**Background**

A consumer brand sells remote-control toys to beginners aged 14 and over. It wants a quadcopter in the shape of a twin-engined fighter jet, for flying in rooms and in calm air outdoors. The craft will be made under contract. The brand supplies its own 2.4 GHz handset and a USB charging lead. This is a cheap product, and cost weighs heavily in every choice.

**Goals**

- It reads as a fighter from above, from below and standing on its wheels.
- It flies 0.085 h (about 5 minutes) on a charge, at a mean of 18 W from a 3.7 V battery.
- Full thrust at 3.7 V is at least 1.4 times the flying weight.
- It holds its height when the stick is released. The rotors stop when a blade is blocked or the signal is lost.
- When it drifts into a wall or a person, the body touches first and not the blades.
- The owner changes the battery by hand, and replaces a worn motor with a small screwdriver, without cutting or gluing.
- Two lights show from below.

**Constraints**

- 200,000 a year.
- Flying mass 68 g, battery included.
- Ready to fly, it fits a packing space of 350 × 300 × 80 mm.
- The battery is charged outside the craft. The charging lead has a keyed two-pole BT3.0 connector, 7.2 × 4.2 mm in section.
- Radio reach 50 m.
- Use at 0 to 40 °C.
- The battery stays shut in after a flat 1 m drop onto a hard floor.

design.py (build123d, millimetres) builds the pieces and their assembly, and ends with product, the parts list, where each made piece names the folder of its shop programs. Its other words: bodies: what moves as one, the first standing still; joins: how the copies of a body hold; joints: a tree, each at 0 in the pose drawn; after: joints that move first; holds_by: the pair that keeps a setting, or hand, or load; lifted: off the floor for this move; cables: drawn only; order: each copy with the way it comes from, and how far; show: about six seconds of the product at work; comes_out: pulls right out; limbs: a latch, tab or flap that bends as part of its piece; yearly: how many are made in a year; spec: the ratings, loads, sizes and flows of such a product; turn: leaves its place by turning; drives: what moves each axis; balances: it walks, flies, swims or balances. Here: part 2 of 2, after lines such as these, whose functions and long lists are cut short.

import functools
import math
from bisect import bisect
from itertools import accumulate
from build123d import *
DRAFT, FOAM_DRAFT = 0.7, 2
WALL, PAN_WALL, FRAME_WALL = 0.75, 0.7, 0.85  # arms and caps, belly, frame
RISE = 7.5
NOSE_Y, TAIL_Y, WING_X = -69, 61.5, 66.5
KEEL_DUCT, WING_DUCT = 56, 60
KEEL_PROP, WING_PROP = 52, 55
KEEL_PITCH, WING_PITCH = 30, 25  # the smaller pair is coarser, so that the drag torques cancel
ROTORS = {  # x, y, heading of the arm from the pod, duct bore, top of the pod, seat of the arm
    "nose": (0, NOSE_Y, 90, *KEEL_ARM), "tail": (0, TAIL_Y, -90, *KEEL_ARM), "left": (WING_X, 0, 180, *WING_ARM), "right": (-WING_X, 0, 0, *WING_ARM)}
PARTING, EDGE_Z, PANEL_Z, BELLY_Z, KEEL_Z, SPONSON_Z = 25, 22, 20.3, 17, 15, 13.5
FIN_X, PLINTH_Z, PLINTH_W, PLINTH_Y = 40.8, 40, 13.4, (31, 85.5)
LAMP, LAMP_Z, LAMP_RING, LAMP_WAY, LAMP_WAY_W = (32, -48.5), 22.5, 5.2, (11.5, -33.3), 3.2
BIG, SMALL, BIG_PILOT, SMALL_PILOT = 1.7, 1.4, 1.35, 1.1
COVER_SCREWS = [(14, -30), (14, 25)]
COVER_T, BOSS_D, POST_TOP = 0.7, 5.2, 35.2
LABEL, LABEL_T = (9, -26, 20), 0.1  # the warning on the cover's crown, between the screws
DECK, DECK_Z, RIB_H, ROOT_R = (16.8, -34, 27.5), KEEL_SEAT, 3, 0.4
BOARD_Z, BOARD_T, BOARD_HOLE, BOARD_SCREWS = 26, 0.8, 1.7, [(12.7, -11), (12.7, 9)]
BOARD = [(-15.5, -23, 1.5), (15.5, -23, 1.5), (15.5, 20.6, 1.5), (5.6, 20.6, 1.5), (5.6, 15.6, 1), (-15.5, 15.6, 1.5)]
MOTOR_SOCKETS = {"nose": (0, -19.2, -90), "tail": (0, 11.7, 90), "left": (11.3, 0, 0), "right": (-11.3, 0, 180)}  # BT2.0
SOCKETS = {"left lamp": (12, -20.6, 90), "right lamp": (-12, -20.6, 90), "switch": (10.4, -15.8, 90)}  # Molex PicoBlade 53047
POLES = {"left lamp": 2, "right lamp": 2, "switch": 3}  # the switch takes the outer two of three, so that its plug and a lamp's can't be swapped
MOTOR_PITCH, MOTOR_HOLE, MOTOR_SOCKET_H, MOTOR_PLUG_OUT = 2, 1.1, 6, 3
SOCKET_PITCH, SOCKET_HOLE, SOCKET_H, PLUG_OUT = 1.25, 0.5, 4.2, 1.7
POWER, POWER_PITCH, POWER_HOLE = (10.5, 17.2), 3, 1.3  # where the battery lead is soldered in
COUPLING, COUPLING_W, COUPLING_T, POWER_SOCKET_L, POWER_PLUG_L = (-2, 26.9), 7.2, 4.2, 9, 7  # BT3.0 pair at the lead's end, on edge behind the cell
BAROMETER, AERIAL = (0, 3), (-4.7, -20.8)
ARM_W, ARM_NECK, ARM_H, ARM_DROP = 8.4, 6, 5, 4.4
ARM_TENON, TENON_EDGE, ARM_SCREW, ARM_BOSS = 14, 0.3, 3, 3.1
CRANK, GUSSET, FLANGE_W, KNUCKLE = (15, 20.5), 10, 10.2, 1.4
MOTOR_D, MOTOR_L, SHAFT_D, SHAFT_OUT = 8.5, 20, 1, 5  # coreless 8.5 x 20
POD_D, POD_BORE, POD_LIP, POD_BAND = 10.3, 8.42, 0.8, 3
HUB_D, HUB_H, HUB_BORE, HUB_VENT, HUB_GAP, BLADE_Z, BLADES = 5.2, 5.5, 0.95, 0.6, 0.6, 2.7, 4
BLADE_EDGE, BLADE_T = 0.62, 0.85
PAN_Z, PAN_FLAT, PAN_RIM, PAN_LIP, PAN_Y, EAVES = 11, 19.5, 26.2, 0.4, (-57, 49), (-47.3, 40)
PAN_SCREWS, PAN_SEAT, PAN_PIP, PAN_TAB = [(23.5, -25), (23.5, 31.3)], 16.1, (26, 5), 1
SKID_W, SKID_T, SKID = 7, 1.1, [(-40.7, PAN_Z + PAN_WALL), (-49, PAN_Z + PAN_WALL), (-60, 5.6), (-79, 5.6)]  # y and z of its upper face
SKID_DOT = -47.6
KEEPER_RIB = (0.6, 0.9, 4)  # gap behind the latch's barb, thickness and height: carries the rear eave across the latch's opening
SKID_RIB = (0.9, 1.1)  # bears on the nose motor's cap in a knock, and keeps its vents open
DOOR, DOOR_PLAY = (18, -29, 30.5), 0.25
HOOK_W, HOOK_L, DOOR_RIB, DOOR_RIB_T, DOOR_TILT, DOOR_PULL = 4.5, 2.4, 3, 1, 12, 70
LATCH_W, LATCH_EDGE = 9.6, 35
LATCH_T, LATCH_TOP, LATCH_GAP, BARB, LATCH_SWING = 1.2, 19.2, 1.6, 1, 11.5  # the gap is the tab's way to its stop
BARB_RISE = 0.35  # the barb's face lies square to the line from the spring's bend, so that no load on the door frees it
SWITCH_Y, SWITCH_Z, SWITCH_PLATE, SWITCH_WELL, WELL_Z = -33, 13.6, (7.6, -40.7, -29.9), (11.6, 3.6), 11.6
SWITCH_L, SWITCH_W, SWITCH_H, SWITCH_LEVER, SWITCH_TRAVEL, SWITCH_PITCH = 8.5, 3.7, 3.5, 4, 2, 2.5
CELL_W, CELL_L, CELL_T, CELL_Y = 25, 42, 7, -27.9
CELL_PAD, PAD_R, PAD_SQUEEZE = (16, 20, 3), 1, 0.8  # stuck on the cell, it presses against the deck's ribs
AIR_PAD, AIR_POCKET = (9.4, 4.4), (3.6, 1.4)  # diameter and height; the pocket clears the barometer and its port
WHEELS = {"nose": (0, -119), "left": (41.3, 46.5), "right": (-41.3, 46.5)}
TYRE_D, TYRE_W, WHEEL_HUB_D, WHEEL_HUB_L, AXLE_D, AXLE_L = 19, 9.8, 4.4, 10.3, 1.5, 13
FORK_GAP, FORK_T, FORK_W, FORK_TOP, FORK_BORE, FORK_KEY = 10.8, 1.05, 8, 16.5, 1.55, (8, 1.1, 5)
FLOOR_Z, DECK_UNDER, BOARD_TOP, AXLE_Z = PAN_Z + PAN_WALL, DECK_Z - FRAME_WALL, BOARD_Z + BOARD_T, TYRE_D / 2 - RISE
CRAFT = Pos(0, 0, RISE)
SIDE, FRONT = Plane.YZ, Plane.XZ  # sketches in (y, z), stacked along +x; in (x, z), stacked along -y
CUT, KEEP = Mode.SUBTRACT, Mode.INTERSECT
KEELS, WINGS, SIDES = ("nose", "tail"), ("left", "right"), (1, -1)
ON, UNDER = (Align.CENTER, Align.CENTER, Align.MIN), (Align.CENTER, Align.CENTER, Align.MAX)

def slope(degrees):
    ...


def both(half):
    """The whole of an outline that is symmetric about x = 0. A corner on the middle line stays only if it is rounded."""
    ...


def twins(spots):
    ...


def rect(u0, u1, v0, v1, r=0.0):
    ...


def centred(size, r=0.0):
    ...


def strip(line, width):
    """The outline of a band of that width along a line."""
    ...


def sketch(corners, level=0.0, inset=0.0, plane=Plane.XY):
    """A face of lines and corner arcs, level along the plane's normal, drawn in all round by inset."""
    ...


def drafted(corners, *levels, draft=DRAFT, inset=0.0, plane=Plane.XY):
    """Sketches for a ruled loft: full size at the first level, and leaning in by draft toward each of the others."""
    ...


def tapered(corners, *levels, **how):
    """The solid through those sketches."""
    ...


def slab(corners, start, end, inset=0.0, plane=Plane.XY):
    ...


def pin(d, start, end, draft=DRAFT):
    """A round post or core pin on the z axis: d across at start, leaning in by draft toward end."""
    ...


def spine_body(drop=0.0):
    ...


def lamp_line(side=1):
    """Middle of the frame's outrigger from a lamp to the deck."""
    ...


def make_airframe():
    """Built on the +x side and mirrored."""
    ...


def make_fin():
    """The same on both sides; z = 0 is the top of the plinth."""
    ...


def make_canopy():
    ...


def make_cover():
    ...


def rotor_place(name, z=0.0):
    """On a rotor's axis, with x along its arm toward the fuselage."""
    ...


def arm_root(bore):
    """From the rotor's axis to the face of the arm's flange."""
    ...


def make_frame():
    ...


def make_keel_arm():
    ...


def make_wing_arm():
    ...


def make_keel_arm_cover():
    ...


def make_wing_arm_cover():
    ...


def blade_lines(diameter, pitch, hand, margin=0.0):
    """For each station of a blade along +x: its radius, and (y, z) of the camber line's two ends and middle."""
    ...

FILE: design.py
def propeller_body(diameter, pitch, hand):
    """hand: 1 turns anticlockwise seen from above."""
    foils = []
    for r, *camber in blade_lines(diameter, pitch, hand):
        upper, lower = ([Vector(r, y, z + way * t / 2) for (y, z), t in zip(camber, (BLADE_EDGE, BLADE_T, BLADE_EDGE))] for way in (1, -1))
        foils.append(Face(Wire([Edge.make_three_point_arc(*upper), Edge.make_line(upper[2], lower[2]), Edge.make_three_point_arc(*lower[::-1]), Edge.make_line(lower[0], upper[0])])))
    with BuildPart() as blade:
        loft(foils)
    r, b, vent = HUB_D / 2, HUB_BORE / 2, HUB_VENT / 2
    with BuildPart() as propeller:
        revolve(sketch([(b + 0.3, 0), (r - 0.2, 0), (r, 0.2), (r, BLADE_Z), (r - 0.1, HUB_H, 0.8), (vent, HUB_H), (vent, 0.5)], plane=FRONT), Axis.Z)
        with PolarLocations(0, BLADES):
            add(blade.part)
        with BuildSketch():  # six flats grip the shaft and yield into the corners; the floor sets the gap to the pod
            RegularPolygon(b, 6, major_radius=False)
        extrude(amount=SHAFT_OUT - POD_LIP - HUB_GAP, mode=CUT)
    return propeller.part


def make_keel_propeller():
    return propeller_body(KEEL_PROP, KEEL_PITCH, -1)


def make_wing_propeller():
    return propeller_body(WING_PROP, WING_PITCH, 1)


def pan_section(wall=0.0):
    """The belly's flat-bottomed section, or the room in it."""
    lean = (PAN_RIM - PAN_FLAT) / (BELLY_Z - PAN_LIP - PAN_Z)
    across = wall * math.hypot(1, lean)
    rim = [(PAN_RIM - across + PAN_LIP * lean, BELLY_Z)] if wall else [(PAN_RIM, BELLY_Z - PAN_LIP), (PAN_RIM, BELLY_Z)]
    return both([(PAN_FLAT - across + wall * lean, PAN_Z + wall), *rim])


def make_belly_pan():
    r, pad = KEEL_DUCT + 0.4, 0.6
    ducts = [(0, NOSE_Y), (0, TAIL_Y)]
    with BuildPart() as room:
        add(slab(pan_section(PAN_WALL), PAN_WALL - PAN_Y[1], -PAN_Y[0] - PAN_WALL, plane=FRONT))
        with Locations(*ducts):
            add(pin(r + 2 * PAN_WALL + 0.3, PAN_Z, BELLY_Z), mode=CUT)
    with BuildPart() as pan:
        # dish between the nose and tail ducts, with eaves that reach into them
        add(slab(pan_section(), -PAN_Y[1], -PAN_Y[0], plane=FRONT))
        loft(drafted(rect(-30, 30, *PAN_Y), PAN_Z, BELLY_Z), ruled=True, mode=KEEP)
        with Locations(*ducts):
            add(pin(r, PAN_Z, BELLY_Z, -DRAFT), mode=CUT)
        add(room.part, mode=CUT)
        add(slab(both([(PAN_FLAT, -38), (PAN_FLAT, EAVES[0] - 2.4), (14.5, EAVES[0] - 0.5), (3.5, EAVES[0])]), PAN_Z, FLOOR_Z))
        add(slab(both([(PAN_FLAT, 31), (PAN_FLAT, EAVES[1] + 2.6), (15.2, EAVES[1])]), PAN_Z, FLOOR_Z))
        gap, thick, high = KEEPER_RIB  # both ends run into the tail duct's wall
        keeper = rect(-PAN_FLAT, PAN_FLAT, LATCH_EDGE + BARB + gap, LATCH_EDGE + BARB + gap + thick)
        add(tapered(keeper, FLOOR_Z, FLOOR_Z + high) & pin(r + PAN_WALL, PAN_Z, BELLY_Z, 0).moved(Pos(0, TAIL_Y, 0)))
        add(slab(SKID + [(y, z - SKID_T) for y, z in SKID[::-1]], -SKID_W / 2, SKID_W / 2, plane=SIDE))
        rib = [*SKID[:-1], (NOSE_Y - 5, SKID[-1][1])]
        add(slab([(y, z - 0.2) for y, z in rib] + [(y, z + SKID_RIB[1]) for y, z in rib[::-1]], -SKID_RIB[0] / 2, SKID_RIB[0] / 2, plane=SIDE))
        add(pin(1.1, PAN_Z - 1, PAN_Z - 0.05, 0).moved(Pos(0, SKID_DOT, 0)), mode=CUT)

        # tabs that close the notches through which the wing arms and the lamps enter the foam
        tab_end = WING_X - arm_root(WING_DUCT) - 1.6
        for side in SIDES:
            add(slab(rect(side * (PAN_RIM - 0.7), side * tab_end, -FLANGE_W / 2, FLANGE_W / 2), BELLY_Z, BELLY_Z + PAN_TAB))
            with BuildPart():
                add(slab(strip(lamp_line(side), LAMP_WAY_W), BELLY_Z, BELLY_Z + PAN_TAB))
                add(slab(rect(-PAN_RIM + 0.7, PAN_RIM - 0.7, *PAN_Y), BELLY_Z, BELLY_Z + 1), mode=CUT)
                add(pin(LAMP_RING + 0.3, BELLY_Z, BELLY_Z + 1, 0).moved(Pos(side * LAMP[0], LAMP[1], 0)), mode=CUT)
            add(pin(PAN_PIP[1], BELLY_Z, BELLY_Z - 2, 10).moved(Pos(side * PAN_PIP[0], 0, 0)) - room.part)

        # screw seats in the bevels
        with BuildPart(mode=Mode.PRIVATE) as inside:
            with Locations(*twins(PAN_SCREWS)):
                add(pin(4.8, PAN_Z, BELLY_Z))
            add(slab(pan_section(), -PAN_Y[1], -PAN_Y[0], plane=FRONT), mode=KEEP)
        add(inside.part)
        with Locations(*twins(PAN_SCREWS)):
            add([pin(3, PAN_SEAT, PAN_Z, -DRAFT), pin(SMALL + 0.2, PAN_Z, BELLY_Z, 0)], mode=CUT)

        # openings for the door and its latch
        add(slab(centred(DOOR), PAN_Z - 1, FLOOR_Z, -DOOR_PLAY), mode=CUT)
        loft(drafted(rect(-LATCH_W / 2 - 0.4, LATCH_W / 2 + 0.4, DOOR[2], LATCH_EDGE), PAN_Z, BELLY_Z + 1, draft=-DRAFT), ruled=True, mode=CUT)

        # switch: raised plate with a well, and a slot for the lever
        w, y0, y1 = SWITCH_PLATE
        add(slab([(-w, y0, 3), (w, y0, 3), (w, y1), (-w, y1)], PAN_Z - pad, PAN_Z))
        add(slab([(-3.5, y0 + 0.9), (3.5, y0 + 0.9), (3.5, y0 + 4, 1.5), (-3.5, y0 + 4, 1.5)], PAN_Z - pad, PAN_Z), mode=CUT)
        with Locations((0, SWITCH_Y, PAN_Z)):
            Box(SWITCH_WELL[0] + 2 * WALL, SWITCH_WELL[1] + 2 * WALL, WELL_Z + WALL - PAN_Z, align=ON)
        with Locations((0, SWITCH_Y, WELL_Z)):
            Box(*SWITCH_WELL, 3, align=UNDER, mode=CUT)
            Box(3 + SWITCH_TRAVEL, 2.5, WALL, align=ON, mode=CUT)
    return pan.part


def latch_line():
    """Middle of the U spring that latches the door, in (y, z)."""
    outer, top = LATCH_EDGE - 0.05 - LATCH_T / 2, LATCH_TOP - LATCH_T / 2
    inner = outer - LATCH_GAP - LATCH_T
    return [(inner, FLOOR_Z), (inner + 0.12, top), (outer - 0.12, top), (outer, FLOOR_Z)]


def make_door():
    w, front, rear = DOOR
    crest = FLOOR_Z + DOOR_RIB
    with BuildPart() as door:
        # plate, with a rib along each side and two hooks that lie on the pan's floor
        add(slab(centred(DOOR), PAN_Z, FLOOR_Z))
        rib = [(front + 1, FLOOR_Z), (rear, FLOOR_Z), (rear, crest), (front + 13, crest), (front + 1, FLOOR_Z + 1)]
        hook = [(front - HOOK_L, FLOOR_Z), (front + 3, FLOOR_Z), (front + 2, FLOOR_Z + 1), (front - HOOK_L, FLOOR_Z + 1, 0.3)]
        for side in SIDES:
            add([slab(rib, side * (w - DOOR_RIB_T), side * w, plane=SIDE), slab(hook, side * (w - HOOK_W), side * w, plane=SIDE)])
        add(slab(rect(-w + 1.2, w - 1.2, front + 1.2, rear - 1.2), PAN_Z - 0.3, PAN_Z))
        add(slab(rect(-w + 1.9, w - 1.9, front + 1.9, rear - 1.9), PAN_Z - 0.3, PAN_Z), mode=CUT)

        # a rib along the rear edge, tied to the spring's fixed leg, takes the cell's load from the side ribs to the latch in a hard landing
        add(slab(rect(-w, w, rear - DOOR_RIB_T, rear), FLOOR_Z, crest))

        # U spring with a barb and a thumb tab; the plate's tongue stops the tab before the spring yields
        loop, back = strip(latch_line(), LATCH_T), LATCH_EDGE - 0.05
        radii = (0, 1.8, 1.8, 0, 0, 0.6, 0.6, 0)
        with BuildPart(mode=Mode.PRIVATE) as latch:
            add(slab([(y, z if r else FLOOR_Z, r) for (y, z), r in zip(loop, radii)], -LATCH_W, LATCH_W, plane=SIDE))
            add(slab(rect(rear - 1, back - LATCH_T - LATCH_GAP, PAN_Z, FLOOR_Z), -LATCH_W, LATCH_W, plane=SIDE))
            add(slab([(back - LATCH_T, PAN_Z - 0.9), (back, PAN_Z - 0.9), (back, FLOOR_Z), (LATCH_EDGE + BARB, FLOOR_Z + BARB_RISE), (LATCH_EDGE + BARB, FLOOR_Z + BARB_RISE + 0.4),
                      (back - 0.3, FLOOR_Z + 3.2), (back - LATCH_T, FLOOR_Z)], -LATCH_W, LATCH_W, plane=SIDE))
            add(slab(rect(rear, latch_line()[0][0], FLOOR_Z, crest), -LATCH_W, LATCH_W, plane=SIDE))
            loft(drafted(rect(-LATCH_W / 2, LATCH_W / 2, rear - 3, LATCH_EDGE + 3), FLOOR_Z, PAN_Z - 1, LATCH_TOP + 1), ruled=True, mode=KEEP)
        add(latch.part)
    return door.part


# ---------------------------------------------------------------- landing gear
def make_fork():
    """The origin is the middle of the axle."""
    top, inner, (w, t, h) = FORK_TOP - AXLE_Z, FORK_GAP / 2, FORK_KEY
    with BuildPart() as fork:
        legs = [(inner + FORK_T, -3), (inner + FORK_T + 0.18, top), (0, top), (0, top - FORK_T), (inner - 0.17, top - FORK_T, 0.5), (inner, -3)]
        add(slab(legs, -FORK_W, FORK_W, plane=FRONT))
        add(slab([(-FORK_W / 2, top), (-2.3, -2.4, 2.4), (2.3, -2.4, 2.4), (FORK_W / 2, top)], 0, FORK_GAP, plane=SIDE), mode=KEEP)
        mirror(about=Plane.YZ)
        loft(drafted(rect(-w / 2, w / 2, -t / 2, t / 2), top, top + h), ruled=True)
        Cylinder(FORK_BORE / 2, 2 * FORK_GAP, rotation=(0, 90, 0), mode=CUT)
    return fork.part


def make_wheel_hub():
    r, b, half = WHEEL_HUB_D / 2, AXLE_D / 2 + 0.1, WHEEL_HUB_L / 2
    side = [(r - 0.08, half - 0.4), (r - 0.5, half), (b + 0.25, half), (b + 0.07, half - 0.3)]
    with BuildPart() as hub:
        revolve(sketch([(r, 0), *side, (b, 0), *[(x, -z) for x, z in side[::-1]]], plane=FRONT), Axis.Z)
    return hub.part


def make_tyre():
    r, b, half = TYRE_D / 2, WHEEL_HUB_D / 2 - 0.2, TYRE_W / 2
    with BuildPart() as tyre:
        with BuildSketch(FRONT):
            with BuildLine():
                ThreePointArc((r - 2.6, -half), (r, 0), (r - 2.6, half))
                Polyline((r - 2.6, half), (b + 0.1, half), (b, 0), (b + 0.1, -half), (r - 2.6, -half))
            make_face()
        revolve(axis=Axis.Z)
    return tyre.part


# ---------------------------------------------------------------- electrics and pads
def socket_place(name):
    """On the board, between a socket's pins, which lie along y."""
    x, y, heading = {**MOTOR_SOCKETS, **SOCKETS}[name]
    return Location((x, y, BOARD_TOP), (0, 0, heading))


def pole_place(name, pole):
    """A socket's plus (1) or minus (-1) pin."""
    return socket_place(name) * Pos(0, -pole * (MOTOR_PITCH if name in MOTOR_SOCKETS else SOCKET_PITCH * (POLES[name] - 1)) / 2, 0)


def power_pad(pole):
    return POWER[0] + pole * POWER_PITCH / 2, POWER[1]


def make_flight_board():
    with BuildPart() as board:
        extrude(sketch(BOARD), BOARD_T, (0, 0, 1))
        holes = [(BOARD_HOLE, spot) for spot in twins(BOARD_SCREWS)] + [(0.6, AERIAL)] + [(POWER_HOLE, power_pad(pole)) for pole in SIDES]
        holes += [(d, tuple(pole_place(name, pole).position)[:2]) for names, d in ((MOTOR_SOCKETS, MOTOR_HOLE), (SOCKETS, SOCKET_HOLE)) for name in names for pole in SIDES]
        holes.append((SOCKET_HOLE, SOCKETS["switch"][:2]))
        add([pin(d, 0, BOARD_T, 0).moved(Pos(*spot, 0)) for d, spot in holes], mode=CUT)
    return board.part


def make_cell_pad():
    with BuildPart() as pad:
        with BuildSketch():
            RectangleRounded(*CELL_PAD[:2], PAD_R)
        extrude(amount=CELL_PAD[2])
    return pad.part


def make_barometer_pad():
    """A cap of open-cell foam. Only its rim is glued to the board; the sensor breathes through the bare foam round its pocket."""
    (r, high), (room, deep) = ((d / 2, h) for d, h in (AIR_PAD, AIR_POCKET))
    with BuildPart() as pad:
        revolve(sketch([(room + 0.05, 0), (r, 0), (r - 0.15, high, 1), (0, high), (0, deep), (room, deep)], plane=FRONT), Axis.Z)
    return pad.part


# ---------------------------------------------------------------- bought parts
def make_warning_label():
    """A printed film that follows the crown of the cover."""
    with BuildPart() as label:
        add(spine_body(-LABEL_T))
        add(slab(centred(LABEL, 1.5), 36, 46), mode=KEEP)
        add(spine_body(), mode=CUT)
    return label.part


def make_motor_can():
    with BuildPart() as can:
        Cylinder(MOTOR_D / 2, MOTOR_L, align=UNDER)
        fillet(can.edges().group_by(Axis.Z)[-1], 0.4)
        Cylinder(1.5, 0.5, align=ON)
        with Locations((0, 0, -MOTOR_L)):
            Cylinder(MOTOR_D / 2 - 0.5, 0.4, align=ON, mode=CUT)
        with Locations((0, 0, 0.5)):
            Hole(SHAFT_D / 2 + 0.03, MOTOR_L - 1.5)
    return can.part


def make_motor_shaft():
    with BuildPart() as shaft:
        with Locations((0, 0, SHAFT_OUT)):
            Cylinder(SHAFT_D / 2, SHAFT_OUT + MOTOR_L - 3, align=UNDER)
        chamfer(shaft.edges().group_by(Axis.Z)[-1], 0.1)
    return shaft.part


def make_cell():
    """Lies on z = 0; the protection board and the leads are at +y."""
    with BuildPart() as cell:
        with Locations((0, CELL_L / 2 - 2, 0)):
            Box(CELL_W, CELL_L - 4, CELL_T, align=ON)
        fillet(cell.edges().filter_by(Axis.Y), 2)
        with Locations((0, CELL_L - 2, 0.7)):
            Box(CELL_W - 1.5, 4, CELL_T - 1.4, align=ON)
    return cell.part


def make_signal_socket(poles):
    pins = SOCKET_PITCH * (poles - 1) / 2
    with BuildPart() as socket:
        add(slab(rect(-1.15, 2.05, -pins - 1.5, pins + 1.5), 0, SOCKET_H))
        add(slab(rect(-0.8, 1.7, -pins - 1, pins + 1), SOCKET_H - 3, SOCKET_H), mode=CUT)
        add(slab(rect(1, 2.05, -0.5, 0.5), SOCKET_H - 3, SOCKET_H), mode=CUT)  # keyway
        with GridLocations(0, SOCKET_PITCH, 1, poles):
            Cylinder(0.2, 2.3, align=UNDER)
    return socket.part


def make_signal_plug(poles):
    pins = SOCKET_PITCH * (poles - 1) / 2
    with BuildPart() as plug:
        add(slab(rect(-0.81, 1.71, -pins - 1.01, pins + 1.01), SOCKET_H - 3, SOCKET_H))
        add(slab(rect(-0.95, 1.85, -pins - 1.5, pins + 1.5), SOCKET_H, SOCKET_H + PLUG_OUT))
        add(slab(rect(1, 2, -0.45, 0.45), SOCKET_H - 2.6, SOCKET_H))  # key
    return plug.part


def make_motor_socket():
    with BuildPart() as socket:
        add(slab(rect(-1.7, 2.8, -2.95, 2.95), 0, MOTOR_SOCKET_H))
        add(slab(rect(-1.2, 2.2, -2.4, 2.4), 1.2, MOTOR_SOCKET_H), mode=CUT)
        add(slab(rect(-1.7, 0, -0.6, 0.6), 2.5, MOTOR_SOCKET_H), mode=CUT)  # keyway
        with Locations(*[(0, side * MOTOR_PITCH / 2) for side in SIDES]):
            Cylinder(0.5, 2, align=UNDER)
    return socket.part


def make_motor_plug():
    with BuildPart() as plug:
        add(slab(rect(-1.21, 2.21, -2.41, 2.41), 1.2, MOTOR_SOCKET_H))
        add(slab(rect(-1.7, 2.8, -2.9, 2.9), MOTOR_SOCKET_H, MOTOR_SOCKET_H + MOTOR_PLUG_OUT))
        add(slab(rect(-1.65, 0, -0.5, 0.5), 2.8, MOTOR_SOCKET_H))  # key
    return plug.part


def make_power_socket():
    """Stands on edge on z = 0, with its mouth at x = 0, open toward +x."""
    t = COUPLING_T / 2
    with BuildPart() as socket:
        add(slab(rect(-POWER_SOCKET_L, 0, -t, t), 0, COUPLING_W))
        add(slab(rect(-4.8, 0, 0.55 - t, t - 0.55), 0.55, COUPLING_W - 0.55), mode=CUT)
        add(slab(rect(-3.5, 0, -t, 0), COUPLING_W / 2 - 0.6, COUPLING_W / 2 + 0.6), mode=CUT)  # keyway
    return socket.part


def make_power_plug():
    t = COUPLING_T / 2
    with BuildPart() as plug:
        add(slab(rect(-4.8, 0, 0.54 - t, t - 0.54), 0.54, COUPLING_W - 0.54))
        add(slab(rect(0, POWER_PLUG_L, -t, t), 0, COUPLING_W))
        add(slab(rect(-3.2, 0, 0.05 - t, 0), COUPLING_W / 2 - 0.5, COUPLING_W / 2 + 0.5))  # key
        with Locations(*[(x, side * t, 0) for x in (2, 3.5, 5) for side in SIDES]):  # finger grip
            Cylinder(0.35, COUPLING_W, align=ON, mode=CUT)
    return plug.part


def make_switch_body():
    """The pins leave at z = 0; the lever points to +z."""
    with BuildPart() as body:
        Box(SWITCH_L - 0.4, SWITCH_W - 0.4, SWITCH_H, align=ON)
        with Locations((0, 0, 0.8)):
            Box(SWITCH_L, SWITCH_W, SWITCH_H - 0.8, align=ON)  # steel frame
        with Locations((0, 0, SWITCH_H)):
            Box(2.2 + SWITCH_TRAVEL, 1.7, 1, align=UNDER, mode=CUT)
        with Locations(*[(k * SWITCH_PITCH, 0) for k in (-1, 0, 1)]):
            Box(0.6, 0.4, 3.2, align=UNDER)
    return body.part


def make_switch_lever():
    with BuildPart() as lever:
        with Locations((-SWITCH_TRAVEL / 2, 0, SWITCH_H - 0.95)):
            Box(2, 1.5, SWITCH_LEVER + 0.95, align=ON)
    return lever.part


def make_lamp():
    with BuildPart() as lamp:
        revolve(sketch([(0, 0), (1.9, 0), (1.9, 1), (1.5, 1), (1.5, 5.2, 1.45), (0, 5.2)], plane=FRONT), Axis.Z)
        with Locations((1.25, 0), (-1.25, 0)):
            Box(0.5, 0.5, 4, align=UNDER)
    return lamp.part


def make_axle():
    """A rivet that ties the fork's legs together; its second head is spun on to length, so that the wheel stays free."""
    r, head, high = AXLE_D / 2, 1.3, 0.9
    with BuildPart() as axle:
        side = [(r, 0), (head, 0), (head, high, 0.85), (0, high)]
        revolve(sketch(side + [(x, -AXLE_L - z, *corner) for x, z, *corner in side[::-1]], plane=FRONT), Axis.Z)
    return axle.part


def make_screw(d, length):
    """Pan head with a cross recess; the head bears on z = 0."""
    head, high = 0.95 * d, 0.83 * d
    with BuildPart() as screw:
        revolve(sketch([(0, -length), (0.15, -length), (d / 2, 0.8 * d - length), (d / 2, 0), (head, 0), (head, high, 0.45 * d), (0, high)], plane=FRONT), Axis.Z)
        with Locations((0, 0, high)):
            Box(1.1 * d, 0.25 * d, 0.55 * d, align=UNDER, mode=CUT)
            Box(0.25 * d, 1.1 * d, 0.55 * d, align=UNDER, mode=CUT)
    return screw.part


# ---------------------------------------------------------------- places
def motor_place(name, z=0.0):
    """z above the front face of a rotor's motor."""
    return rotor_place(name, ROTORS[name][4] - POD_LIP + z)


def wheel_place(name, shift=0.0):
    """On a wheel's axle, with z along it."""
    x, y = WHEELS[name]
    return Location((x + shift, y, AXLE_Z), (0, 90, 0))


def lamp_place(side):
    """A lamp looks down, with x along its outrigger toward the deck."""
    heading = math.degrees(math.atan2(LAMP_WAY[1] - LAMP[1], side * (LAMP_WAY[0] - LAMP[0])))
    return Location((side * LAMP[0], LAMP[1], LAMP_Z), (0, 0, heading)) * Rot(180, 0, 0)


def arm_screw_place(name):
    bore, _, seat = ROTORS[name][3:]
    return rotor_place(name) * from_below(arm_root(bore) + ARM_SCREW, 0, seat - FRAME_WALL)


def from_below(x, y, z):
    return Location((x, y, z), (180, 0, 0))


if __name__ == "__main__":
    fin, lamp, fork, hub, tyre, axle = make_fin(), make_lamp(), make_fork(), make_wheel_hub(), make_tyre(), make_axle()
    keel_arm, wing_arm, keel_propeller, wing_propeller = make_keel_arm(), make_wing_arm(), make_keel_propeller(), make_wing_propeller()
    keel_cover, wing_cover, can, shaft = make_keel_arm_cover(), make_wing_arm_cover(), make_motor_can(), make_motor_shaft()
    socket, plug, motor_socket, motor_plug = make_signal_socket(POLES["left lamp"]), make_signal_plug(POLES["left lamp"]), make_motor_socket(), make_motor_plug()
    cover_screw, short_screw, pan_screw = make_screw(BIG, 5), make_screw(SMALL, 4), make_screw(SMALL, 5)
    assembly = Compound(children=[
        CRAFT * make_airframe(),  # Airframe-1
        *[CRAFT * Location((side * FIN_X, 0, PLINTH_Z)) * fin for side in SIDES],  # Fin
        CRAFT * make_canopy(),  # Canopy-1
        CRAFT * make_cover(),  # Cover-1
        CRAFT * make_warning_label(),  # Warning label-1
        *[CRAFT * Location((*spot, POST_TOP + 1)) * cover_screw for spot in twins(COVER_SCREWS)],  # Cover screw
        CRAFT * make_frame(),  # Frame-1
        *[CRAFT * rotor_place(name) * keel_arm for name in KEELS],  # Keel arm
        *[CRAFT * rotor_place(name) * wing_arm for name in WINGS],  # Wing arm
        *[CRAFT * arm_screw_place(name) * short_screw for name in ROTORS],  # Arm screw

        *[CRAFT * motor_place(name) * can for name in ROTORS],  # Motor can
        *[CRAFT * motor_place(name) * shaft for name in ROTORS],  # Motor shaft
        *[CRAFT * motor_place(name, -MOTOR_L) * keel_cover for name in KEELS],  # Keel arm cover
        *[CRAFT * motor_place(name, -MOTOR_L) * wing_cover for name in WINGS],  # Wing arm cover
        *[CRAFT * motor_place(name, POD_LIP + HUB_GAP) * keel_propeller for name in KEELS],  # Keel propeller
        *[CRAFT * motor_place(name, POD_LIP + HUB_GAP) * wing_propeller for name in WINGS],  # Wing propeller
        CRAFT * Location((0, 0, BOARD_Z)) * make_flight_board(),  # Flight board-1
        *[CRAFT * Location((*spot, BOARD_TOP)) * short_screw for spot in twins(BOARD_SCREWS)],  # Board screw
        *[CRAFT * socket_place(name) * motor_socket for name in MOTOR_SOCKETS],  # Motor socket
        *[CRAFT * socket_place(name) * motor_plug for name in MOTOR_SOCKETS],  # Motor plug
        *[CRAFT * socket_place(f"{name} lamp") * socket for name in WINGS],  # Socket
        *[CRAFT * socket_place(f"{name} lamp") * plug for name in WINGS],  # Plug
        CRAFT * socket_place("switch") * make_signal_socket(POLES["switch"]),  # Switch socket-1
        CRAFT * socket_place("switch") * make_signal_plug(POLES["switch"]),  # Switch plug-1
        CRAFT * Location((*COUPLING, FLOOR_Z)) * make_power_socket(),  # Battery socket-1
        CRAFT * Location((*COUPLING, FLOOR_Z)) * make_power_plug(),  # Battery plug-1
        CRAFT * Location((*BAROMETER, BOARD_TOP)) * make_barometer_pad(),  # Barometer pad-1
        CRAFT * Location((0, CELL_Y, FLOOR_Z)) * make_cell(),  # Cell-1
        CRAFT * Location((0, CELL_Y + CELL_L / 2 + 2, FLOOR_Z + CELL_T - PAD_SQUEEZE)) * make_cell_pad(),  # Cell pad-1
        CRAFT * make_belly_pan(),  # Belly pan-1
        *[CRAFT * from_below(*spot, PAN_SEAT) * pan_screw for spot in twins(PAN_SCREWS)],  # Pan screw
        CRAFT * make_door(),  # Door-1
        CRAFT * from_below(0, SWITCH_Y, SWITCH_Z + SWITCH_H) * make_switch_body(),  # Switch body-1
        CRAFT * from_below(0, SWITCH_Y, SWITCH_Z + SWITCH_H) * make_switch_lever(),  # Switch lever-1
        *[CRAFT * lamp_place(side) * lamp for side in SIDES],  # Lamp
        *[CRAFT * Location((*WHEELS[name], AXLE_Z)) * fork for name in WHEELS],  # Fork
        *[CRAFT * wheel_place(name) * hub for name in WHEELS],  # Wheel hub
        *[CRAFT * wheel_place(name) * tyre for name in WHEELS],  # Tyre
        *[CRAFT * wheel_place(name, AXLE_L / 2) * axle for name in WHEELS],  # Axle
    ])


# ---------------------------------------------------------------- wiring
# pole is 1 for a plus lead and -1 for its return
WIRE, MOTOR_WIRE, POWER_WIRE = 0.6, 0.8, 1.6  # AWG 30, 26 and 20
UP, DOWN, AFT, RIGHT, LEFT = [0, 0, 1], [0, 0, -1], [0, 1, 0], [1, 0, 0], [-1, 0, 0]


def way(place, *stations):
    """Points and directions of a lead, given in the coordinates of place."""
    turn = Location((0, 0, 0), tuple(place.orientation))
    return [["craft", [round(v, 2) for v in (CRAFT * place * Pos(*at)).position], [round(v, 3) for v in (turn * Pos(Vector(*to).normalized())).position]] for at, to in stations]


def into_plug(name, pole, radius):
    """A half turn from the +x side of a socket's own frame (from -x, if the radius is negative) down into one pole of its plug."""
    top = MOTOR_SOCKET_H + MOTOR_PLUG_OUT if name in MOTOR_SOCKETS else SOCKET_H + PLUG_OUT
    return way(pole_place(name, pole), ((2 * radius, 0, top), UP), ((radius, 0, top + abs(radius)), (-radius, 0, 0)), ((0, 0, top), DOWN))


def motor_lead(name, pole):
    """From the motor's rear, through the cap's spout, up the gusset, along the shut channel, past the arm's boss, up the board's edge and into the plug."""
    bore, pod, seat = ROTORS[name][3:]
    root, foot, low, high, bend = arm_root(bore), pod - POD_LIP - MOTOR_L, pod - ARM_DROP - ARM_H / 2, seat + ARM_H / 2, 2.5
    y, spout, edge = pole * 0.7, POD_D / 2 + 1.15, math.dist(ROTORS[name][:2], MOTOR_SOCKETS[name][:2]) - 2 * bend
    return way(rotor_place(name), ((spout - 2 * bend, y, foot + 0.4), DOWN), ((spout - bend, y, foot + 0.4 - bend), RIGHT), ((spout, y, foot + 0.4), UP), ((spout, y, low - bend), UP),
               ((spout + bend, y, low), RIGHT), ((CRANK[0] - 1.5, y, low), RIGHT), ((CRANK[1] + 1.5, y, high), RIGHT), ((root + ARM_SCREW, pole * 2.4, high), RIGHT),
               ((edge - bend, pole * MOTOR_PITCH / 2, high), RIGHT), ((edge, pole * MOTOR_PITCH / 2, high + bend), UP)) + into_plug(name, pole, bend)


def lamp_lead(name, side, pole):
    """From one leg of a lamp, down into the outrigger's trough, round the cover's post, up the board's edge and into the plug. The anode is the leg nearer the deck."""
    run, y, z, bend = math.dist(LAMP, LAMP_WAY), pole * WIRE / 2, LAMP_Z - DECK_Z - WIRE / 2, 1.9
    x, edge = pole_place(name, pole).position.X, SOCKETS[name][1] - 2 * bend
    return (way(lamp_place(side), ((pole * 1.25, 2 * y, -2), RIGHT), ((2.6, 2 * y, -1.7), (1, 0, 0.4)), ((5.5, y, -0.3), (1, 0, 0.4)), ((10, y, z), RIGHT), ((run - 1, y, z), RIGHT))
            + way(Location(), ((side * 9.9 + pole * WIRE / 2, -30.6, DECK_Z + 0.5), AFT), ((x, edge - bend, DECK_Z + 2.2), (side * 0.3, 1, 0.5)), ((x, edge, DECK_Z + 5), UP))
            + into_plug(name, pole, -bend))


def switch_lead(pole):
    """From a pin of the switch, between its ribs, up through the deck, over the board's edge and into the plug."""
    y, z, x, bend = SWITCH_Y - pole * 0.5, SWITCH_Z + SWITCH_H + 1.8, 7, 1.9
    plug, top, lane = pole_place("switch", pole).position, BOARD_TOP + SOCKET_H + PLUG_OUT, x + pole * WIRE / 2
    return way(Location(), (((1 - pole) * SWITCH_PITCH / 2, y, z), RIGHT), ((lane - bend, y, z), RIGHT), ((lane, y, z + bend), UP), ((lane, -28, BOARD_Z + 1), (0, 1, 0.7)),
               ((lane, -23.5, top - 0.5), (0, 1, 1.3)), ((plug.X - 0.5, plug.Y - 2.4, top + 2.4), (0.4, 1, 0)), ((plug.X, plug.Y, top), DOWN))


def coupling_z(pole):
    return FLOOR_Z + COUPLING_W / 2 - pole * POWER_PITCH / 2


def power_lead(pole):
    """From the board, down through the deck, across the bay and round into the battery socket, which so lifts 25 mm clear of the belly."""
    (x, y), z, turn, rear = power_pad(pole), coupling_z(pole), (COUPLING[1] - POWER[1]) / 2, COUPLING[0] - POWER_SOCKET_L
    bend = turn + (pole + 1) * POWER_PITCH / 2
    return way(Location(), ((x, y, BOARD_Z), DOWN), ((x, y, z + bend), DOWN), ((x - bend, y, z), LEFT), ((rear, y, z), LEFT), ((rear - turn, y + turn, z), AFT), ((rear, COUPLING[1], z), RIGHT))


def cell_lead(pole):
    """From the protection board, under the board's lead and round into the battery plug."""
    x, z, rear, low = 9.9 + pole * 0.9, coupling_z(pole), COUPLING[0] + POWER_PLUG_L, FLOOR_Z + 1.2
    return way(Location(), ((x, CELL_Y + CELL_L, low), AFT), ((x + 0.8 - pole * 0.2, 20.8, low + 0.7 - pole * 0.7), (0.2 - pole * 0.1, 1, 0.22 - pole * 0.22)), ((rear, COUPLING[1], z), LEFT))


def aerial():
    """A quarter wave at 2.4 GHz, laid along the hatch."""
    x, y = AERIAL
    return way(Location(), ((x, y, BOARD_TOP), UP), ((x, y, BOARD_TOP + 4), UP), ((x, y + 3, BOARD_TOP + 7), AFT), ((x, y + 25, BOARD_TOP + 7), AFT))


def copies(piece, count):
    return [f"{piece}-{k + 1}" for k in range(count)]


def put(names, way_in, travel):
    return {"put": [names] if isinstance(names, str) else names, "from": way_in, "travel": travel}


def outward(name):
    heading = math.radians(ROTORS[name][2])
    return [-round(math.cos(heading)), -round(math.sin(heading)), 0]


ARMS = copies("Keel arm", 2) + copies("Wing arm", 2)
ARM_COVERS = copies("Keel arm cover", 2) + copies("Wing arm cover", 2)
PROPELLERS = copies("Keel propeller", 2) + copies("Wing propeller", 2)
PLUGS, BOARD_SOCKETS = (copies(f"Motor {kind.lower()}", len(MOTOR_SOCKETS)) + copies(kind, len(WINGS)) + [f"Switch {kind.lower()}-1"] for kind in ("Plug", "Socket"))
DOOR_HINGE, DOOR_WAY = [0, DOOR[1] - DOOR_PLAY, FLOOR_Z + RISE], [0, 1, -slope(DOOR_TILT)]
SPIN = {"nose": -1, "tail": -1, "left": 1, "right": 1}
MOTOR = ("coreless motor 8.5 x 20, shaft 1, 3.7 V, 46000 rpm, leads 90 long, in pairs: "
         "clockwise (red plus, blue minus) for nose and tail, anticlockwise (white plus, black minus) for the wings")
SWITCH = "slide switch SPDT, 8.5 x 3.7, 2 mm travel, lever 4"
FOAM, BLACK, GLOSS = "#3d3d3f plastic", "#414143 plastic", "#242426 plastic"


def moulded(folder, material, finish, **more):
    return {"folder": folder, "material": material, "finish": finish, **more}


def spin(keel, wing, seconds, **trim):
    return {"move": {f"{name} rotor": 360 * ((keel if name in KEELS else wing) + trim.get(name, 0)) for name in ROTORS}, "seconds": seconds, "steady": True}


product = {
    "name": "Fighter-jet quadcopter",
    "yearly": 200000,
    "balances": True,
    "pieces": {
        "Airframe": moulded("airframe", "foam", FOAM),
        "Fin": moulded("fin", "foam", FOAM),
        "Canopy": moulded("canopy", "PS", "#d4d6d8 plastic"),
        # All PP is an impact copolymer, which stays tough in the cold
        "Cover": moulded("cover", "PP", "#4c4c4e plastic"),
        "Frame": moulded("frame", "PP", GLOSS),
        "Keel arm": moulded("keel_arm", "PP", GLOSS),
        "Wing arm": moulded("wing_arm", "PP", GLOSS),
        "Keel arm cover": moulded("keel_arm_cover", "PP", BLACK),
        "Wing arm cover": moulded("wing_arm_cover", "PP", BLACK),
        "Keel propeller": moulded("keel_propeller", "PP", BLACK),
        "Wing propeller": moulded("wing_propeller", "PP", BLACK),
        "Belly pan": moulded("belly_pan", "PP", BLACK),
        "Door": moulded("door", "PP", BLACK),
        "Fork": moulded("fork", "ABS", BLACK),
        "Wheel hub": moulded("wheel_hub", "PP", "white plastic"),
        # The tyres are EVA, the pads soft open-cell polyurethane
        "Tyre": moulded("tyre", "foam", FOAM),
        "Cell pad": {"folder": "cell_pad", "material": "foam", "finish": "black foam"},
        "Barometer pad": moulded("barometer_pad", "foam", "black foam"),
        "Flight board": {"folder": "flight_board", "material": "FR4", "finish": "green"},
        "Motor can": {"bought": MOTOR, "material": "steel, nickel plated", "finish": "nickel", "grams": 5.47},
        "Motor shaft": {"bought": MOTOR, "material": "stainless steel", "finish": "steel", "grams": 0.18},
        "Cell": {"bought": "lithium polymer pouch cell 702540, 3.7 V, 500 mAh, 30 C, 60 C burst, with protection board and thermistor", "material": "cell in aluminium foil",
                 "finish": "aluminium", "grams": 13},
        "Battery socket": {"bought": "cable socket BT3.0, 2 poles, 15 A, 30 A peak", "material": "PA6", "finish": "white plastic", "grams": 0.35},
        "Battery plug": {"bought": "cable plug BT3.0, 2 poles, 15 A, 30 A peak", "material": "PA6", "finish": "white plastic", "grams": 0.35},
        "Motor socket": {"bought": "socket BT2.0, 2 poles, 1 mm pins, 9 A, 15 A peak", "material": "PA6", "finish": "white plastic", "grams": 0.15},
        "Motor plug": {"bought": "plug BT2.0, 2 poles, 9 A, 15 A peak", "material": "PA6", "finish": "white plastic", "grams": 0.12},
        "Socket": {"bought": "socket PicoBlade 53047, 2 poles, 1.25 pitch, 1 A", "material": "PA6", "finish": "white plastic", "grams": 0.08},
        "Plug": {"bought": "plug PicoBlade 51021, 2 poles, 1.25 pitch, 1 A", "material": "PA6", "finish": "white plastic", "grams": 0.05},
        "Switch socket": {"bought": "socket PicoBlade 53047, 3 poles, 1.25 pitch, 1 A", "material": "PA6", "finish": "white plastic", "grams": 0.1},
        "Switch plug": {"bought": "plug PicoBlade 51021, 3 poles, 1.25 pitch, 1 A", "material": "PA6", "finish": "white plastic", "grams": 0.06},
        "Switch body": {"bought": SWITCH, "material": "zinc steel", "finish": "zinc steel", "grams": 0.24},
        "Switch lever": {"bought": SWITCH, "material": "pom", "finish": "#5a5a5c plastic", "grams": 0.04},
        "Lamp": {"bought": "LED 3", "finish": "clear"},
        "Axle": {"bought": "RIVET 1.5x13", "material": "aluminium", "finish": "aluminium"},
        "Warning label": {"bought": "printed label 18 x 46, PP film 0.1, fused on by heat: WARNING. Keep fingers, hair and eyes away until the rotors stand still", "material": "PP",
                          "finish": "yellow plastic", "grams": 0.08},
        "Cover screw": {"bought": "TAPPING 1.7x5", "finish": "blackened steel"},
        "Arm screw": {"bought": "TAPPING 1.4x4"},
        "Board screw": {"bought": "TAPPING 1.4x4"},
        "Pan screw": {"bought": "TAPPING 1.4x5"}},
    "bodies": {
        "craft": ["Airframe-1"],
        **{f"{name} rotor": [f"Motor shaft-{k + 1}", PROPELLERS[k]] for k, name in enumerate(ROTORS)},
        **{f"{name} wheel": [f"Wheel hub-{k + 1}", f"Tyre-{k + 1}"] for k, name in enumerate(WHEELS)},
        "door": ["Door-1"], "switch": ["Switch lever-1"]},
    "joins": [
        *[[copy, "Airframe-1", "glue"] for copy in ("Canopy-1", *copies("Fin", 2), *copies("Fork", 3))],
        *[[copy, "Frame-1", "press"] for copy in copies("Lamp", 2)], ["Switch body-1", "Frame-1", "snap"],
        *[[copy, arm, join] for k, arm in enumerate(ARMS) for copy, join in ((f"Motor can-{k + 1}", "press"), (ARM_COVERS[k], "snap"))],
        *[[propeller, f"Motor shaft-{k + 1}", "press"] for k, propeller in enumerate(PROPELLERS)],
        *[[*pair, "press"] for pair in zip(copies("Tyre", 3), copies("Wheel hub", 3))],
        *[[copy, "Flight board-1", "solder"] for copy in BOARD_SOCKETS],
        # plugs hold by the springs of their contacts and a friction ramp, and pull out by hand
        *[[*pair, "press"] for pair in zip(PLUGS, BOARD_SOCKETS)],
        ["Battery plug-1", "Battery socket-1", "press"], ["Barometer pad-1", "Flight board-1", "glue"], ["Cell pad-1", "Cell-1", "glue"],
        ["Warning label-1", "Cover-1", "weld"]],
    "joints": [
        *[{"name": f"{name} rotor", "type": "hinge", "on": "craft", "moves": f"{name} rotor", "at": [x, y, pod + RISE], "axis": [0, 0, SPIN[name]]} for name, (x, y, _, _, pod, _) in ROTORS.items()],
        *[{"name": f"{name} wheel", "type": "hinge", "on": "craft", "moves": f"{name} wheel", "at": [*spot, AXLE_Z + RISE], "axis": [1, 0, 0]} for name, spot in WHEELS.items()],
        # with the latch pressed the door tips down on its hooks, and is drawn out along its own plane
        {"name": "door", "type": "turn-slide", "on": "craft", "moves": "door", "at": DOOR_HINGE, "axis": DOOR_WAY, "about": LEFT,
         "range": {"turn": [0, DOOR_TILT], "slide": [0, DOOR_PULL]}, "after": {"latch": LATCH_SWING, "door.turn": DOOR_TILT}, "comes_out": True,
         "lifted": True, "holds_by": ["latch", "Belly pan-1"]},
        {"name": "switch", "type": "slide", "on": "craft", "moves": "switch", "at": [0, SWITCH_Y, SWITCH_Z + RISE], "axis": [1, 0, 0], "range": [0, SWITCH_TRAVEL]}],
    "limbs": [{"name": "latch", "of": "Door-1", "box": [[-LATCH_W, LATCH_EDGE - LATCH_T - LATCH_GAP / 2, PAN_Z - 2], [LATCH_W, LATCH_EDGE + 2, LATCH_TOP + 1]],
               "at": [0, LATCH_EDGE - LATCH_T - LATCH_GAP / 2, LATCH_TOP - LATCH_T / 2 + RISE], "axis": [-1, 0, 0], "range": [0, LATCH_SWING]}],
    # Direct drive; a motor has 0.42 ohm and 0.755 mN m/A. The pieces weigh 75 g; with leads and board copper the craft flies at 78 g, its centre of mass 1 ahead of the rotors' centre.
    # Hover: 19,400 rpm, 1.15 mN m and 1.6 A for 19.5 g a rotor. The winding loses 1.1 W, and the can, bare behind two windows, runs about 31 K over the air.
    # Full throttle, with 0.05 ohm in the pack and 0.05 in each channel: 24,900 rpm, 1.85 mN m and 2.6 A for 32 g at 3.7 V; 37 g and 3 A on a fresh cell.
    # Peak: the processor reads each motor's back EMF, limits the pulses so that 4.1 A flow at most, and stops all four motors once one has been there for 50 ms. Unheld, a blocked motor would draw 7 to 8 A, and four 22 A.
    "drives": [{"joint": f"{name} rotor", "by": [f"Motor can-{k + 1}", f"Motor shaft-{k + 1}"], "rated": 0.0015, "peak": 0.003, "speed": 148000, "brake": False}
               for k, name in enumerate(ROTORS)],
    # VM     3.7 V, 4.4 A hovering and 12 A at most at full throttle: the cell, through its protection board, the BT3.0 coupling and two AWG 20 leads, to J1.
    # VSW    3.7 V, 40 mA: from VM through the slide switch (J8, three poles, two leads). Switched off, resistors hold all gates low, which cuts motors and lamps.
    # +2V8   2.8 V, 40 mA: regulator U5 on VSW, for the processor U1, motion sensor U2, barometer U3 and radio U4 with its wire aerial.
    # Motors 3 A each from VM: nose Q1 and J2, tail Q2 and J3, left Q3 and J4, right Q4 and J5, each with a flyback diode, a divider for its back EMF and two leads in its arm.
    # Lamps  10 mA each from VM, switched by Q5: left J6, right J7, two leads each in an outrigger of the frame. There are no brakes or encoders.
    "cables": [
        *[{"d": MOTOR_WIRE, "finish": f"{colour} plastic", "through": motor_lead(name, pole)} for name in ROTORS
          for pole, colour in zip(SIDES, ("red", "blue") if name in KEELS else ("white", "black"))],
        *[{"d": WIRE, "finish": f"{colour} plastic", "through": lamp_lead(f"{name} lamp", side, pole)} for name, side in zip(WINGS, SIDES) for pole, colour in zip(SIDES, ("red", "black"))],
        *[{"d": WIRE, "finish": "yellow plastic", "through": switch_lead(pole)} for pole in SIDES],
        *[{"d": POWER_WIRE, "finish": f"{colour} rubber", "through": lead(pole)} for lead in (power_lead, cell_lead) for pole, colour in zip(SIDES, ("red", "black"))],
        {"d": WIRE, "finish": "grey plastic", "through": aerial()}],
    # Each plug comes on the leads of its motor, lamp, switch or cell, and the battery socket on the board's lead
    "order": [
        *[{"group": f"{name} drive", "steps": [{"put": [ARMS[k]]}, put([f"Motor can-{k + 1}", f"Motor shaft-{k + 1}"], DOWN, 30), put(ARM_COVERS[k], DOWN, 25)]}
          for k, name in enumerate(ROTORS)],
        {"group": "board", "steps": [{"put": ["Flight board-1"]}, put(BOARD_SOCKETS, UP, 6), put("Barometer pad-1", UP, 6)]},
        {"group": "chassis", "steps": [
            {"put": ["Frame-1"]}, put(["Switch body-1", "Switch lever-1"], DOWN, 12), put(copies("Lamp", 2), UP, 12),
            *[put(f"@{name} drive", outward(name), 30) for name in ROTORS], put(copies("Arm screw", 4), DOWN, 12),
            put("@board", UP, 20), put(copies("Board screw", 4), UP, 15), put(PLUGS, UP, 12)]},
        *[step for k, name in enumerate(WHEELS, 1) for step in (
            {"group": f"{name} wheel", "steps": [{"put": [f"Wheel hub-{k}"]}, put(f"Tyre-{k}", RIGHT, 15)]},
            {"group": f"{name} gear", "steps": [{"put": [f"Fork-{k}"]}, put(f"@{name} wheel", DOWN, 15), put(f"Axle-{k}", RIGHT, 16)]})],
        {"put": ["Airframe-1"]}, put("Canopy-1", UP, 15), put(copies("Fin", 2), UP, 15),
        {"group": "cover", "steps": [{"put": ["Cover-1"]}, put("Warning label-1", UP, 15)]},
        put("@chassis", DOWN, 35), put("@cover", UP, 15), put(copies("Cover screw", 4), UP, 15), put("Belly pan-1", DOWN, 20), put(copies("Pan screw", 4), DOWN, 12),
        *[put(f"@{name} gear", DOWN, 20) for name in WHEELS], put(PROPELLERS, UP, 15),
        {"group": "coupling", "steps": [{"put": ["Battery socket-1"]}, put("Battery plug-1", RIGHT, 8)]},
        {"group": "pack", "steps": [{"put": ["Cell-1"]}, put("Cell pad-1", UP, 6)]}, put("@pack", DOWN, 15), put("@coupling", DOWN, 15),
        {**put("Door-1", DOOR_WAY, DOOR_PULL), "turn": {"at": DOOR_HINGE, "axis": LEFT, "angle": DOOR_TILT}}],
    "show": [{"move": {"switch": SWITCH_TRAVEL}, "seconds": 0.5}, {"light": True, "seconds": 0.3}, spin(1, 1, 1), spin(4, 4, 1.2),
             spin(7, 7, 1, nose=-1, tail=1), spin(10, 10, 1, nose=-1, tail=1, left=1, right=-1), spin(14, 12, 1, nose=-1, tail=1, left=1, right=-1)],
    "spec": {"size": [270, 306, None], "grams": 68, "volts": 3.7, "watts": 18, "run_hours": 0.085}}
